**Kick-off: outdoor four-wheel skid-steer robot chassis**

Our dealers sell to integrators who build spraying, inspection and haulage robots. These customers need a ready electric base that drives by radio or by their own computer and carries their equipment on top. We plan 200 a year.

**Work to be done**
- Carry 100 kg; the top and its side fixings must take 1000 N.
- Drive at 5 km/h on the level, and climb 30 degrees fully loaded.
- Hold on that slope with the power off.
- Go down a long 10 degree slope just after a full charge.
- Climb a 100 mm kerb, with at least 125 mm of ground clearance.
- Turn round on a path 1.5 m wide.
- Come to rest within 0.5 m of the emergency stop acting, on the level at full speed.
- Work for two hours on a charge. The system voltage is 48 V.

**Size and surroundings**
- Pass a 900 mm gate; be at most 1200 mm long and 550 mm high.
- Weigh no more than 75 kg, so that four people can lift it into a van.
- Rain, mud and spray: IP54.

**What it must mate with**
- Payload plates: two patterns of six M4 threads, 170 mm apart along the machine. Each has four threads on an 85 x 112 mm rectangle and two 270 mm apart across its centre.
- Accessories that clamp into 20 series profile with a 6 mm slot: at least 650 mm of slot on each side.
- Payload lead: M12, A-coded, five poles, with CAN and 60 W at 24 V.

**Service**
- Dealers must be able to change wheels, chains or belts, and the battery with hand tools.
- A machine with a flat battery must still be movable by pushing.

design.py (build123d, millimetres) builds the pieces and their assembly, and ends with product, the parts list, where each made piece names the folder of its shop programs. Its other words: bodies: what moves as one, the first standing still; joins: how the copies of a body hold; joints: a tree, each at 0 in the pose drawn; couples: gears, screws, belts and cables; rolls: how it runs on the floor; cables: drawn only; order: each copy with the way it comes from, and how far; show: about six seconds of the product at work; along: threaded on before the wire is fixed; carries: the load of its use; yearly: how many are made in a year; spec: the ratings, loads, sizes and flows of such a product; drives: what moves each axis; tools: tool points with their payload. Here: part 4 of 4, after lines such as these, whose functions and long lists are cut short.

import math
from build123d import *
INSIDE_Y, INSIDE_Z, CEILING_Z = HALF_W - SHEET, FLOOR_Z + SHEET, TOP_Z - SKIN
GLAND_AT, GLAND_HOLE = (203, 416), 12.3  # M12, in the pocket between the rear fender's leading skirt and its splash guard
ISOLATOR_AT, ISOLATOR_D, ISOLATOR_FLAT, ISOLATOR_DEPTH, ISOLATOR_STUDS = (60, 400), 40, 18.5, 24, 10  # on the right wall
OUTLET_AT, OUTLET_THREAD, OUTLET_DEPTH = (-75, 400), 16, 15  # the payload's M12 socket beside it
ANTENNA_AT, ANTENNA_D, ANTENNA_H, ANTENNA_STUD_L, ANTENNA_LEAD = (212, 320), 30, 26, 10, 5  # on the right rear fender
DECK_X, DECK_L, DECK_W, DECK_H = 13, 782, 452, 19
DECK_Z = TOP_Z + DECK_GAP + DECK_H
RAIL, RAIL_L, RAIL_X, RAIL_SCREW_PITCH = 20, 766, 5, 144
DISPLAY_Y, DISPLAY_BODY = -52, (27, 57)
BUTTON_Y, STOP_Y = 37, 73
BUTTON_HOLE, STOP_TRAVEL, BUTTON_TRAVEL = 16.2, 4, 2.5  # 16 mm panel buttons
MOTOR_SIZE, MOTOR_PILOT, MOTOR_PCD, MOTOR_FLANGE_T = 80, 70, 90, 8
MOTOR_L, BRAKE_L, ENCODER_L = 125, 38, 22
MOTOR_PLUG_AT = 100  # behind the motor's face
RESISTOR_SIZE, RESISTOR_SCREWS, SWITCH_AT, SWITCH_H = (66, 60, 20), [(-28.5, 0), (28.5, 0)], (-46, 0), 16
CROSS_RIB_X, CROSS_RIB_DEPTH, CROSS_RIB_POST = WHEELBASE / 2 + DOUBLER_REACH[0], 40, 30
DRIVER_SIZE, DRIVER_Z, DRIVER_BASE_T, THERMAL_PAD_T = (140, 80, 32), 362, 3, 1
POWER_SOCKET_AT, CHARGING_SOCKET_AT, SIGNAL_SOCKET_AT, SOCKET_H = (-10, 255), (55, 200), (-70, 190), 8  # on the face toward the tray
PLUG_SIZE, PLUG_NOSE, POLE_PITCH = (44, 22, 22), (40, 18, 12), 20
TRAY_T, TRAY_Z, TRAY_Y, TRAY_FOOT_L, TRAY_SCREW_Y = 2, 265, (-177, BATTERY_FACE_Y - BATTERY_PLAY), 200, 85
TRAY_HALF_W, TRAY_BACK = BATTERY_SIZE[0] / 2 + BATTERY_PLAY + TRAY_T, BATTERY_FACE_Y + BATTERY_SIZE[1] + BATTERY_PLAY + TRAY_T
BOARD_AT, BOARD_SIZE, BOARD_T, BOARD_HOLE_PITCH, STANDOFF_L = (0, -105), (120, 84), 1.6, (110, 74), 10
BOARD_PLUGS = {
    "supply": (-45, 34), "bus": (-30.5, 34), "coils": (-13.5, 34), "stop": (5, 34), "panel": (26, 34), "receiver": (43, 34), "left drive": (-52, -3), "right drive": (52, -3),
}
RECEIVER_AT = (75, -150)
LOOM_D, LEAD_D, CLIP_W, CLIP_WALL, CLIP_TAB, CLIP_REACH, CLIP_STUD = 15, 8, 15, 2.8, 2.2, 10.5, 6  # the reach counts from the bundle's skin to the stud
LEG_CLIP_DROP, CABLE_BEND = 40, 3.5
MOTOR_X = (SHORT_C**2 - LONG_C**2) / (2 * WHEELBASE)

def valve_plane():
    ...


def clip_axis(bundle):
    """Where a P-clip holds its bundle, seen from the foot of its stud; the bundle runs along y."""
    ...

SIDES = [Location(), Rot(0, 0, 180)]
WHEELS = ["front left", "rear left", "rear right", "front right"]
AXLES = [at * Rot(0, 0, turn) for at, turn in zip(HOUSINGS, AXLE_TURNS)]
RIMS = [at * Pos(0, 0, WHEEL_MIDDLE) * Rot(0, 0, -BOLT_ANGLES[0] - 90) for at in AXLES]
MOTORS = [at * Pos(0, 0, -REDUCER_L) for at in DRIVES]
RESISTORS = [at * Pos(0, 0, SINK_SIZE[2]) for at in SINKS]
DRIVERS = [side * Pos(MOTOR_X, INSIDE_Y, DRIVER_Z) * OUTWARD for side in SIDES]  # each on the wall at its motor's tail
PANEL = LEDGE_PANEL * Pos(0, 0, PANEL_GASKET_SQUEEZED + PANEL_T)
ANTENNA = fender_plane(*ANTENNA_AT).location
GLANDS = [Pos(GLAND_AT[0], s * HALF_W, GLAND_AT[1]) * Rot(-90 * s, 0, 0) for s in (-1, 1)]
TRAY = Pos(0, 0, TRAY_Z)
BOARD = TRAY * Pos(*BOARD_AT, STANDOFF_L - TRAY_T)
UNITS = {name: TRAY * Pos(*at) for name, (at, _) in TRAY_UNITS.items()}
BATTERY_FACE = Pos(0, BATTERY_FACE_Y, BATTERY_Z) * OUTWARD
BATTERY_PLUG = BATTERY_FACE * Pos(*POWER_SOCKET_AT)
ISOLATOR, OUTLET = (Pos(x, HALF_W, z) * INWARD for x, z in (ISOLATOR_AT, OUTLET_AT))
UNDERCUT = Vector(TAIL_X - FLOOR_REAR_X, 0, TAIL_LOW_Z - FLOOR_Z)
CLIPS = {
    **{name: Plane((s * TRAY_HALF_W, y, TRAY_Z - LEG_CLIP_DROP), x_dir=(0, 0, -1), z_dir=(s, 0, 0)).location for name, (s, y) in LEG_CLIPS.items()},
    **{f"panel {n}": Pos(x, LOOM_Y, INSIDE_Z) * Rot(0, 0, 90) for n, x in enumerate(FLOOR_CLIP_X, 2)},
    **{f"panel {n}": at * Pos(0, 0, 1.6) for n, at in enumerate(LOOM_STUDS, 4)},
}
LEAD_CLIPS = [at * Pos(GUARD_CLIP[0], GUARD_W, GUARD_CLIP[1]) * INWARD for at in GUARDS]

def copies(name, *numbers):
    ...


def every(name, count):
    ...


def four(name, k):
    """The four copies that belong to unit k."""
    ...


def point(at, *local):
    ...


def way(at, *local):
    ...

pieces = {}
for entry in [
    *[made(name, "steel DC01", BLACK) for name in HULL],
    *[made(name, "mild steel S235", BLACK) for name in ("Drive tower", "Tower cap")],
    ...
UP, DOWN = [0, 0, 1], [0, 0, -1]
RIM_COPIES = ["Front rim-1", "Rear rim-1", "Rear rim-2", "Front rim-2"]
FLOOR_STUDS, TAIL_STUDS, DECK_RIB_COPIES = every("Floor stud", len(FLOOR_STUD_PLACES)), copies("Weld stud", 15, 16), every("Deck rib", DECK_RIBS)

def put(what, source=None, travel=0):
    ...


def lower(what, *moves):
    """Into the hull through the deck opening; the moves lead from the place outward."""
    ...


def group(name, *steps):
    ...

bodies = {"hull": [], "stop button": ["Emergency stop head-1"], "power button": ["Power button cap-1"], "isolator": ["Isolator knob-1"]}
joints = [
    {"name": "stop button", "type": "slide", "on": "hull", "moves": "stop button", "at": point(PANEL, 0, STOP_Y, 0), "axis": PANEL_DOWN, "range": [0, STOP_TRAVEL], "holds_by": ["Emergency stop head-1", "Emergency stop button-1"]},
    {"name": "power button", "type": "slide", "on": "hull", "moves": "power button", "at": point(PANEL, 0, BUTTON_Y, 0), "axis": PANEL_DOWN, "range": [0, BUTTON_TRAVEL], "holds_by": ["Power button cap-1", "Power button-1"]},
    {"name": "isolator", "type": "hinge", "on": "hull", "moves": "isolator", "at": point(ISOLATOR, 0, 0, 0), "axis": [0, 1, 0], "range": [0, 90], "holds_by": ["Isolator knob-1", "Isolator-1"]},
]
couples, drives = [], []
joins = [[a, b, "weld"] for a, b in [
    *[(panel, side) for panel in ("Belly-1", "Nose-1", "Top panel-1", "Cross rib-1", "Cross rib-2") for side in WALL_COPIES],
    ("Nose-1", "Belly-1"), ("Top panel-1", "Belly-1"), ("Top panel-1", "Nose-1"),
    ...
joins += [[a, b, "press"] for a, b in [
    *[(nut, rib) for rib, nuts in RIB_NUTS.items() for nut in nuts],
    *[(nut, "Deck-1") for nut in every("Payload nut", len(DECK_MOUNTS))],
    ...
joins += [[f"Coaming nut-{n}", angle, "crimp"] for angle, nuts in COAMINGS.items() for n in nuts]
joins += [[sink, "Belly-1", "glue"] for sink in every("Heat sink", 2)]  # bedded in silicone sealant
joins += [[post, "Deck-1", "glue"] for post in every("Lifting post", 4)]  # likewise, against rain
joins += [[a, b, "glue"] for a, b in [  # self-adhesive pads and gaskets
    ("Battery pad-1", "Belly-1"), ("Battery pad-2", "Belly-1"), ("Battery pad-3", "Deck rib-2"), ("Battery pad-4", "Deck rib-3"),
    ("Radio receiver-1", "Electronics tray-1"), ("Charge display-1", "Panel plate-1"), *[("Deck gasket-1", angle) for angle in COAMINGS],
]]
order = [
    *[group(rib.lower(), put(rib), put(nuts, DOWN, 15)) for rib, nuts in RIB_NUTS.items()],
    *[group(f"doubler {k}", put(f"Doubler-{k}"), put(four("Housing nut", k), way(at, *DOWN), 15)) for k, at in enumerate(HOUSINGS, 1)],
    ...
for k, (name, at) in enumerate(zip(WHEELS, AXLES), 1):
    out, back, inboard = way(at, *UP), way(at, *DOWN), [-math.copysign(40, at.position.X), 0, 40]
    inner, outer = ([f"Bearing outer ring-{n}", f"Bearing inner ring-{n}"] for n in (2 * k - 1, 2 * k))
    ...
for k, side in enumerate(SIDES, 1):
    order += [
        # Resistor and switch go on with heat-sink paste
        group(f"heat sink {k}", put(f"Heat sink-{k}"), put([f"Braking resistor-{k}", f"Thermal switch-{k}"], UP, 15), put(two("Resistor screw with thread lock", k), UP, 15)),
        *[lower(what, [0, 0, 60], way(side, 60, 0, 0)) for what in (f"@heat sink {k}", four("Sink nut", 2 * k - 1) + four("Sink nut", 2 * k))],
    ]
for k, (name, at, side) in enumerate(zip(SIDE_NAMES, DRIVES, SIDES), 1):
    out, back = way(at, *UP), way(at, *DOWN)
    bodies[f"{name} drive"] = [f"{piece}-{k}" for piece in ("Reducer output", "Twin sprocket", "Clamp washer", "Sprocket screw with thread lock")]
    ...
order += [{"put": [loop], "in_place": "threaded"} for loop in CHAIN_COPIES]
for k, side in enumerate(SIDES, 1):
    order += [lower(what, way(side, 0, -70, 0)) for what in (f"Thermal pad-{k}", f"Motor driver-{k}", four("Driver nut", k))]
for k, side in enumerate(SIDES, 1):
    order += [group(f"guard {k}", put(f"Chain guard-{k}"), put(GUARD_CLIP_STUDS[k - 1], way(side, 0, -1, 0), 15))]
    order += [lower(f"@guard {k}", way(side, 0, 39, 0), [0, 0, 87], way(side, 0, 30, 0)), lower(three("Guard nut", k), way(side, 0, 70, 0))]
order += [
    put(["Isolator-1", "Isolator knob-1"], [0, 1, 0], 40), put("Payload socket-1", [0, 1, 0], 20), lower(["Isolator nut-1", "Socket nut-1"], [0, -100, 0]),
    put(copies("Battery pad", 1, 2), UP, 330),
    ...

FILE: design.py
for k, (name, at) in enumerate(zip(WHEELS, AXLES), 1):
    out = way(at, *UP)
    order += [
        put(f"Hub key-{k}", way(at, 1, 0, 0), 10), put(f"Hub-{k}", out, 45), put(f"Hub washer-{k}", out, 20), put(f"Hub nut with thread lock-{k}", out, 15),
        put(f"Hub cap-{k}", out, 15), put(f"Cap screw with thread lock-{k}", out, 20),
        # The tyre is levered over the rim's flange, not pushed straight on
        group(f"{name} wheel", put(RIM_COPIES[k - 1]), put(f"Tyre valve-{k}", way(RIMS[k - 1] * Rot(180 * (k in (2, 3)), 0, 0) * valve_plane().location, *DOWN), 12), put(f"Tyre-{k}", out, 145)),
        put(f"@{name} wheel", out, 130), put(four("Wheel screw with thread lock", k), out, 20),
    ]
order += [
    *[group(f"rail {k}", put(f"Rail-{k}"), *[put(f"Slot nut-{n}", [1, 0, 0], RAIL_L) for n in range(5 * k - 4, 5 * k + 1)]) for k in (1, 2)],
    group(
        "deck", put("Deck-1"), put(DECK_RIB_COPIES, DOWN, 30),
        put(copies("Lifting post", 1, 3), [0, 1, 0], 40), put(copies("Lifting post", 2, 4), [0, -1, 0], 40),
        put(every("Post screw with thread lock", 4), DOWN, 15), put(every("Lifting plug with thread lock", 4), UP, 15), put(every("Payload nut", 12), DOWN, 10), put(every("Blanking screw with thread lock", 12), UP, 10), put("@rail 1", [0, -1, 0], 10), put("@rail 2", [0, 1, 0], 10),
        put(every("Rail screw with thread lock", 5), [0, 1, 0], 15), put(copies("Rail screw with thread lock", 6, 7, 8, 9, 10), [0, -1, 0], 15), put(copies("Battery pad", 3, 4), DOWN, 15),
    ),
    put("Battery-1", UP, 330), lower("Battery plug-1", [0, -15, 0]), put("Deck gasket-1", UP, 10), put(every("Deck ring", 10), UP, 10), put("@deck", UP, 45), put(every("Deck screw with thread lock", 10), UP, 15),
]


def cable(d, colour, *corners):
    """A cable on the hull along a line of corners, each rounded to a radius of CABLE_BEND diameters."""
    line, radius = [Vector(p) for p in corners], CABLE_BEND * d
    runs = [(b - a).normalized() for a, b in zip(line, line[1:])]
    stations = [(line[0], runs[0])]
    for corner, u, v in zip(line[1:], runs, runs[1:]):
        half = math.radians(u.get_angle(v)) / 2
        reach, cut = radius * math.tan(half), radius / math.cos(half) - radius
        stations += [(corner - u * reach, u), (corner + (v - u).normalized() * cut, (u + v).normalized()), (corner + v * reach, v)]
    stations.append((line[-1], runs[-1]))
    return {"d": d, "finish": f"{colour} rubber", "through": [["hull", [round(n, 2) for n in at], [round(n, 4) for n in heading]] for at, heading in stations]}


def on_unit(name, *local):
    return point(UNITS[name], *local)


def plug(name, x=0, y=0):
    return point(BOARD * Pos(*BOARD_PLUGS[name]), x, y, BOARD_T + 10)


def level(at, z):
    return [at[0], at[1], z]


def arch(d, colour, start, end, top):
    """From one upright terminal over to another."""
    return cable(d, colour, start, level(start, top), level(end, top), end)


def from_pole(side, colour, end):
    start = point(BATTERY_PLUG, side * POLE_PITCH / 2, -PLUG_SIZE[1] / 2, PLUG_SIZE[2] / 2)
    return cable(7, colour, start, level(start, start[2] - 25), level(end, end[2] + 25), end)


def on_leg(side, d, lane, y):
    """A place on the line through the clips of one of the tray's legs; lane is the cable's angle round the bundle."""
    (down, out), r = clip_axis(LOOM_D), (LOOM_D - d) / 2
    return [side * (TRAY_HALF_W + out + r * math.cos(math.radians(lane))), y, TRAY_Z - LEG_CLIP_DROP - down + r * math.sin(math.radians(lane))]


def loom(d, colour, side, lane, start, top, y_in, y_out, *onward):
    """From a terminal over the tray's edge at the height top, down to a leg and along it. A lug's cable leaves sideways."""
    entry = on_leg(side, d, lane, y_in)
    return cable(d, colour, start, *[level(start, top)] * (top > start[2] + 1), level(entry, top), entry, on_leg(side, d, lane, y_out), *onward)


def to_driver(k, x, y):
    return [point(DRIVERS[k], x, y, THERMAL_PAD_T + DRIVER_SIZE[2] + z) for z in (38, 0)]


def to_motor(k, behind, high, rise):
    return [point(MOTORS[k], 0, MOTOR_SIZE / 2 + high + z, -behind) for z in (rise, 0)]


def to_panel(d, colour, lane, start, top, y_in, x, y, depth):
    """Along the rear leg and the floor, over the cross rib, and up undercut and tail to a place behind the panel."""
    aside, above = clip_axis(LOOM_D)
    floor, undercut, tail = (Vector(point(CLIPS[f"panel {n}"], aside, 0, above)) for n in (2, 4, 5))
    slope, over = UNDERCUT / UNDERCUT.Z, INSIDE_Z + CROSS_RIB_DEPTH + 20
    trunk = [
        Vector(on_leg(1, LOOM_D, 0, 72)), floor - (50, 0, 0), Vector(CROSS_RIB_X - 60, floor.Y, floor.Z), Vector(CROSS_RIB_X - 10, floor.Y, over),
        undercut + slope * (over - undercut.Z), undercut + slope * (tail.X - undercut.X) / slope.X, tail + (0, 0, 25),
    ]
    line, u = [Vector(on_leg(1, d, lane, y_in))], Vector(0, 1, 0)
    for corner, v in zip(trunk, [(b - a).normalized() for a, b in zip(trunk, trunk[1:])] + [Vector(UP)]):
        line.append(line[-1] + u * (corner - line[-1]).dot(u + v) / u.dot(u + v))  # the cable keeps its lane round each corner
        u = v
    return loom(d, colour, 1, lane, start, top, y_in, line[1].Y, *line[2:], point(PANEL, x, y, -depth - 25), point(PANEL, x, y, -depth))


def to_isolator(lane, start, stud):
    end = point(ISOLATOR, stud * ISOLATOR_STUDS, 3, -ISOLATOR_DEPTH - 6)
    entry, out = on_leg(1, 7, lane, 108), on_leg(1, 7, lane, 168)
    return cable(7, "red", start, (entry[0], start[1], start[2]), entry, out, level(out, 345), level(end, end[2] - 22), end)


def to_resistor(k):
    """From a driver through the clip on the chain guard under it."""
    x, z = clip_axis(LEAD_D)
    upper, lower_end = (point(LEAD_CLIPS[1 - k], x, y, z) for y in (-45, 45))
    end = point(RESISTORS[k], 0, -20, RESISTOR_SIZE[2])
    return cable(7, "white", *to_driver(k, -36, -22)[::-1], upper, lower_end, level(end, lower_end[2]), end)


# Supply rails
#   48 V, battery, 39 to 54.6 V, 100 A peak: battery plug, 60 A slow fuse, isolator on the right wall, contactor, both motor drivers (35 A, 70 A peak each);
#     16 mm2 trunk and 6 mm2 branches; return by the terminal post. The three small fuses guard only the hull's own wiring, and no payload can blow one
#   48 V, braking: a full or freezing pack blocks charging by itself. The bus then rises, and between 57 V (on) and 56 V (off) each driver's chopper switches its 4 ohm resistor
#     across it, 14 A and 810 W. Each heat sink sheds 260 W for good, as much as 15 degrees downhill returns at full load and speed. The pack reports its temperature and
#     the charge that it will take on CAN; while it takes none or is silent, the controller halves the speed downhill
#   48 V, control fuse 5 A: power button and its lamp, then converter, charge display and precharge unit, which fills the drivers' capacitors before the contactor closes
#   48 V, payload fuse 5 A: payload converter, enabled by the 24 V of the other one
#   48 V, charging fuse 7.5 A, for a 5 A charger: two 10 A poles of the panel socket, fuse block, the battery's charging socket, whose diode keeps these poles dead;
#     the charger's plug grounds a pilot pole, and the controller then won't drive
#   24 V, converter, 5 A: controller board and safety relay, 1.5 A in all, and nothing else
#   24 V, payload converter, 3 A with its own current limit: two 4 A poles of the payload socket, which also carries CAN and stays free while the pack is charged
#   24 V behind the safety relay's instant contact: both drivers' quick-stop inputs, by copper alone
#   24 V behind its first delayed contact: contactor coil 0.25 A, precharge relay 0.02 A and two brakes 0.45 A each, each switched by a MOSFET of the controller board
#   24 V behind its second delayed contact: both drivers' safe torque off inputs
#   24 V from outside, 0.9 A, on two poles of the panel socket: lifts both brakes through diodes of the controller board, so that a dead chassis can be pushed
#   5 V and 3.3 V, regulators of the controller board, 0.2 A: radio receiver, gate buffer, processor, tilt sensor and CAN transceiver
# Each motor has a 4 x 4 mm2 power cable and a shielded encoder cable to its driver, and a two-core brake cable to the controller board.
# Each driver has one signal cable from that board, with CAN, quick stop and safe torque off. The battery and the payload socket hang on the same CAN bus.
# The stop is of category 1. Each NC contact of the button is one channel of the safety relay; the thermal switches of both heat sinks lie in series with the first.
# The relay's instant contact has the drivers ramp down at 3 m/s2 whatever processor and bus say, which takes 0.52 s and 0.41 m from full speed;
# after 0.6 s it takes the torque off, drops the contactor and applies both brakes. It resets only if the contactor's mirror contact shows that this has opened.
# Every plug latches, and no two on the board have the same number of poles.
# Cables end at their terminals, and are tied into bundles between the clips; ties, ring lugs, their rubber boots and the small plugs are not drawn
OUTLET_LEAD = [(-103, 175, 380), point(OUTLET, 0, 0, -OUTLET_DEPTH - 22), point(OUTLET, 0, 0, -OUTLET_DEPTH)]
cables = [
    from_pole(1, "red", on_unit("Fuse block", -20, 10, 30)),
    from_pole(-1, "black", on_unit("Terminal post", 0, 0, 30)),
    to_isolator(180, on_unit("Fuse block", 23, 10, 26), -1),
    to_isolator(0, on_unit("Fuse block", 23, -10, 26), 1),
    arch(7, "red", on_unit("Fuse block", -20, -10, 30), on_unit("Contactor", 0, 13, 60), 351),
    cable(6, "black", *[point(BATTERY_FACE, *CHARGING_SOCKET_AT, z) for z in (SOCKET_H, 32)], on_unit("Fuse block", 10, -6, 22)),
    cable(3.5, "violet", *[point(BATTERY_FACE, *SIGNAL_SOCKET_AT, z) for z in (SOCKET_H, 30)], level(plug("bus", 4), 330), plug("bus", 4)),
    # Left drive
    loom(5.5, "red", -1, 258, on_unit("Contactor", -3, -13, 56), 321, 20, 152, *to_driver(0, 44, -22)),
    loom(5.5, "black", -1, 329, on_unit("Terminal post", -3, 0, 26), 291, 65, 152, *to_driver(0, 30, -22)),
    loom(4.5, "violet", -1, 197, plug("left drive", 0, -5), 302, -110, 152, *to_driver(0, 30, 18)),
    loom(4, "grey", -1, 25, plug("left drive", 0, 3), 300, -95, 150, (-125, 150, 360), *to_motor(0, MOTOR_L + BRAKE_L / 2, 10, 22)),
    loom(3.5, "blue", -1, 70, plug("left drive", 0, 9), 298, -80, -20, *[point(RESISTORS[0], *SWITCH_AT, SWITCH_H + z) for z in (25, 0)]),
    # Right drive
    loom(5.5, "red", 1, 258, on_unit("Contactor", 3, -13, 56), 321, -5, -152, *to_driver(1, 44, -22)),
    cable(5.5, "black", on_unit("Terminal post", 3, -1, 26), level(on_leg(1, 5.5, 329, -15), 332), on_leg(1, 5.5, 329, -15), on_leg(1, 5.5, 329, -152), *to_driver(1, 30, -22)),
    loom(4.5, "violet", 1, 197, plug("right drive", 0, -6), 302, -100, -152, *to_driver(1, 30, 18)),
    loom(4, "grey", 1, 25, plug("right drive", 0, 3), 300, -95, -150, (125, -150, 360), *to_motor(1, MOTOR_L + BRAKE_L / 2, 10, 22)),
    loom(3.5, "blue", 1, 25, plug("right drive", 0, 9), 298, -75, -20, *[point(RESISTORS[1], *SWITCH_AT, SWITCH_H + z) for z in (25, 0)]),
    *[cable(9, "orange", *to_driver(k, 10, -22)[::-1], point(side, MOTOR_X + 20, 120, 385), *to_motor(k, MOTOR_PLUG_AT, 14, 42)) for k, side in enumerate(SIDES)],
    *[cable(6, "green", *to_driver(k, -30, 18)[::-1], *to_motor(k, MOTOR_L + BRAKE_L + ENCODER_L / 2, 10, 35)) for k in (0, 1)],
    *[to_resistor(k) for k in (0, 1)],
    # On the tray
    arch(4, "grey", plug("supply"), on_unit("Converter", -20, -18, 26), 306),
    arch(3.5, "grey", plug("coils", -2.5), on_unit("Contactor", 10, -22, 52), 330),
    arch(3.5, "grey", plug("coils", 2.5), on_unit("Precharge unit", -16, -10, 20), 299),
    *[arch(1.5, colour, plug("receiver", x), point(TRAY, RECEIVER_AT[0] + x, RECEIVER_AT[1] + 15, 14), 292) for colour, x in (("black", -2.5), ("red", 0), ("white", 2.5))],
    arch(2.5, "black", on_unit("Converter", -22, 18, 26), on_unit("Terminal post", 8, -5, 22), 308),
    arch(2.5, "red", on_unit("Converter", 2, 18, 26), on_unit("Precharge unit", 0, -2, 20), 301),
    arch(2.5, "red", on_unit("Precharge unit", -14, 6, 20), on_unit("Contactor", 0, -13, 60), 335),
    arch(2.5, "red", on_unit("Fuse block", -10, -17, 22), on_unit("Payload converter", 18, 14, 22), 313),
    arch(3.5, "grey", on_unit("Converter", -22, -6, 26), on_unit("Payload converter", 18, 0, 22), 312),  # return and enable
    arch(6, "yellow", plug("stop"), on_unit("Safety relay", 10, 0, 90), 377),
    arch(3.5, "yellow", on_unit("Contactor", 20, -10, 52), on_unit("Safety relay", -10, 0, 90), 368),
    # Payload socket
    loom(3.5, "grey", -1, 146, on_unit("Payload converter", -15, 10, 22), 300, -15, 152, *OUTLET_LEAD),
    loom(3.5, "violet", -1, 108, plug("bus", -4), 319, -75, 152, *OUTLET_LEAD),
    # Control panel
    to_panel(4.5, "yellow", 146, on_unit("Safety relay", 38, 0, 90), 372, -152, 0, STOP_Y, 32),
    to_panel(4.5, "violet", 197, plug("panel"), 308, -70, -4, -3, 22),
    to_panel(6, "black", 265, on_unit("Fuse block", 10, -17, 22), 309, 20, 4, 3, 22),
    to_panel(3.5, "grey", 325, on_unit("Converter", 12, 8, 26), 304, 5, 0, DISPLAY_Y, 18),
    to_panel(3.5, "grey", 0, on_unit("Converter", 14, 20, 26), 304, 12, -3, BUTTON_Y, 26),
    to_panel(2.5, "red", 30, on_unit("Fuse block", 0, -17, 22), 316, 30, 3, BUTTON_Y, 26),
    # The antenna's lead hangs in a drip loop outside its gland
    loom(
        ANTENNA_LEAD, "black", 1, 90, point(TRAY, RECEIVER_AT[0] - 9, RECEIVER_AT[1] - 14, 14), 298, -164, 160, (TRAY_HALF_W + 15, 150, 427), (GLAND_AT[0], 190, 427),
        point(GLANDS[1], 0, 0, -25), point(GLANDS[1], 0, 0, 29), point(ANTENNA, 0, 0, -ANTENNA_STUD_L - 34), point(ANTENNA, 0, 0, -ANTENNA_STUD_L),
    ),
]

product = {
    "name": "Four-wheel skid-steer outdoor robot chassis",
    "yearly": 200,
    "pieces": pieces,
    "bodies": bodies,
    "joins": joins,
    "joints": joints,
    "couples": couples,
    "drives": drives,
    "rolls": {"along": [-1, 0, 0], "wheels": [[f"{name} wheel", f"Tyre-{k}"] for k, name in enumerate(WHEELS, 1)], "driven_by": "rear left wheel"},
    "tools": [{"on": "Deck-1", "at": [DECK_X, 0, DECK_Z], "payload_kg": 100}],
    "carries": [{"on": ["Deck-1", "Rail-1", "Rail-2"], "newtons": 1000}],
    "cables": cables,
    "order": order,
    "show": [
        {"move": {"power button": BUTTON_TRAVEL}, "seconds": 0.5},
        {"move": {"left drive": 300, "right drive": 300}, "seconds": 2.5},
        {"move": {"left drive": 0, "right drive": 0}, "seconds": 2.5},
        {"move": {"stop button": STOP_TRAVEL}, "seconds": 0.5},
    ],
    "spec": {"size": [1030, 840, 490], "grams": 75000, "volts": 48, "ip": 54, "use": "outdoor, vehicle"},
}
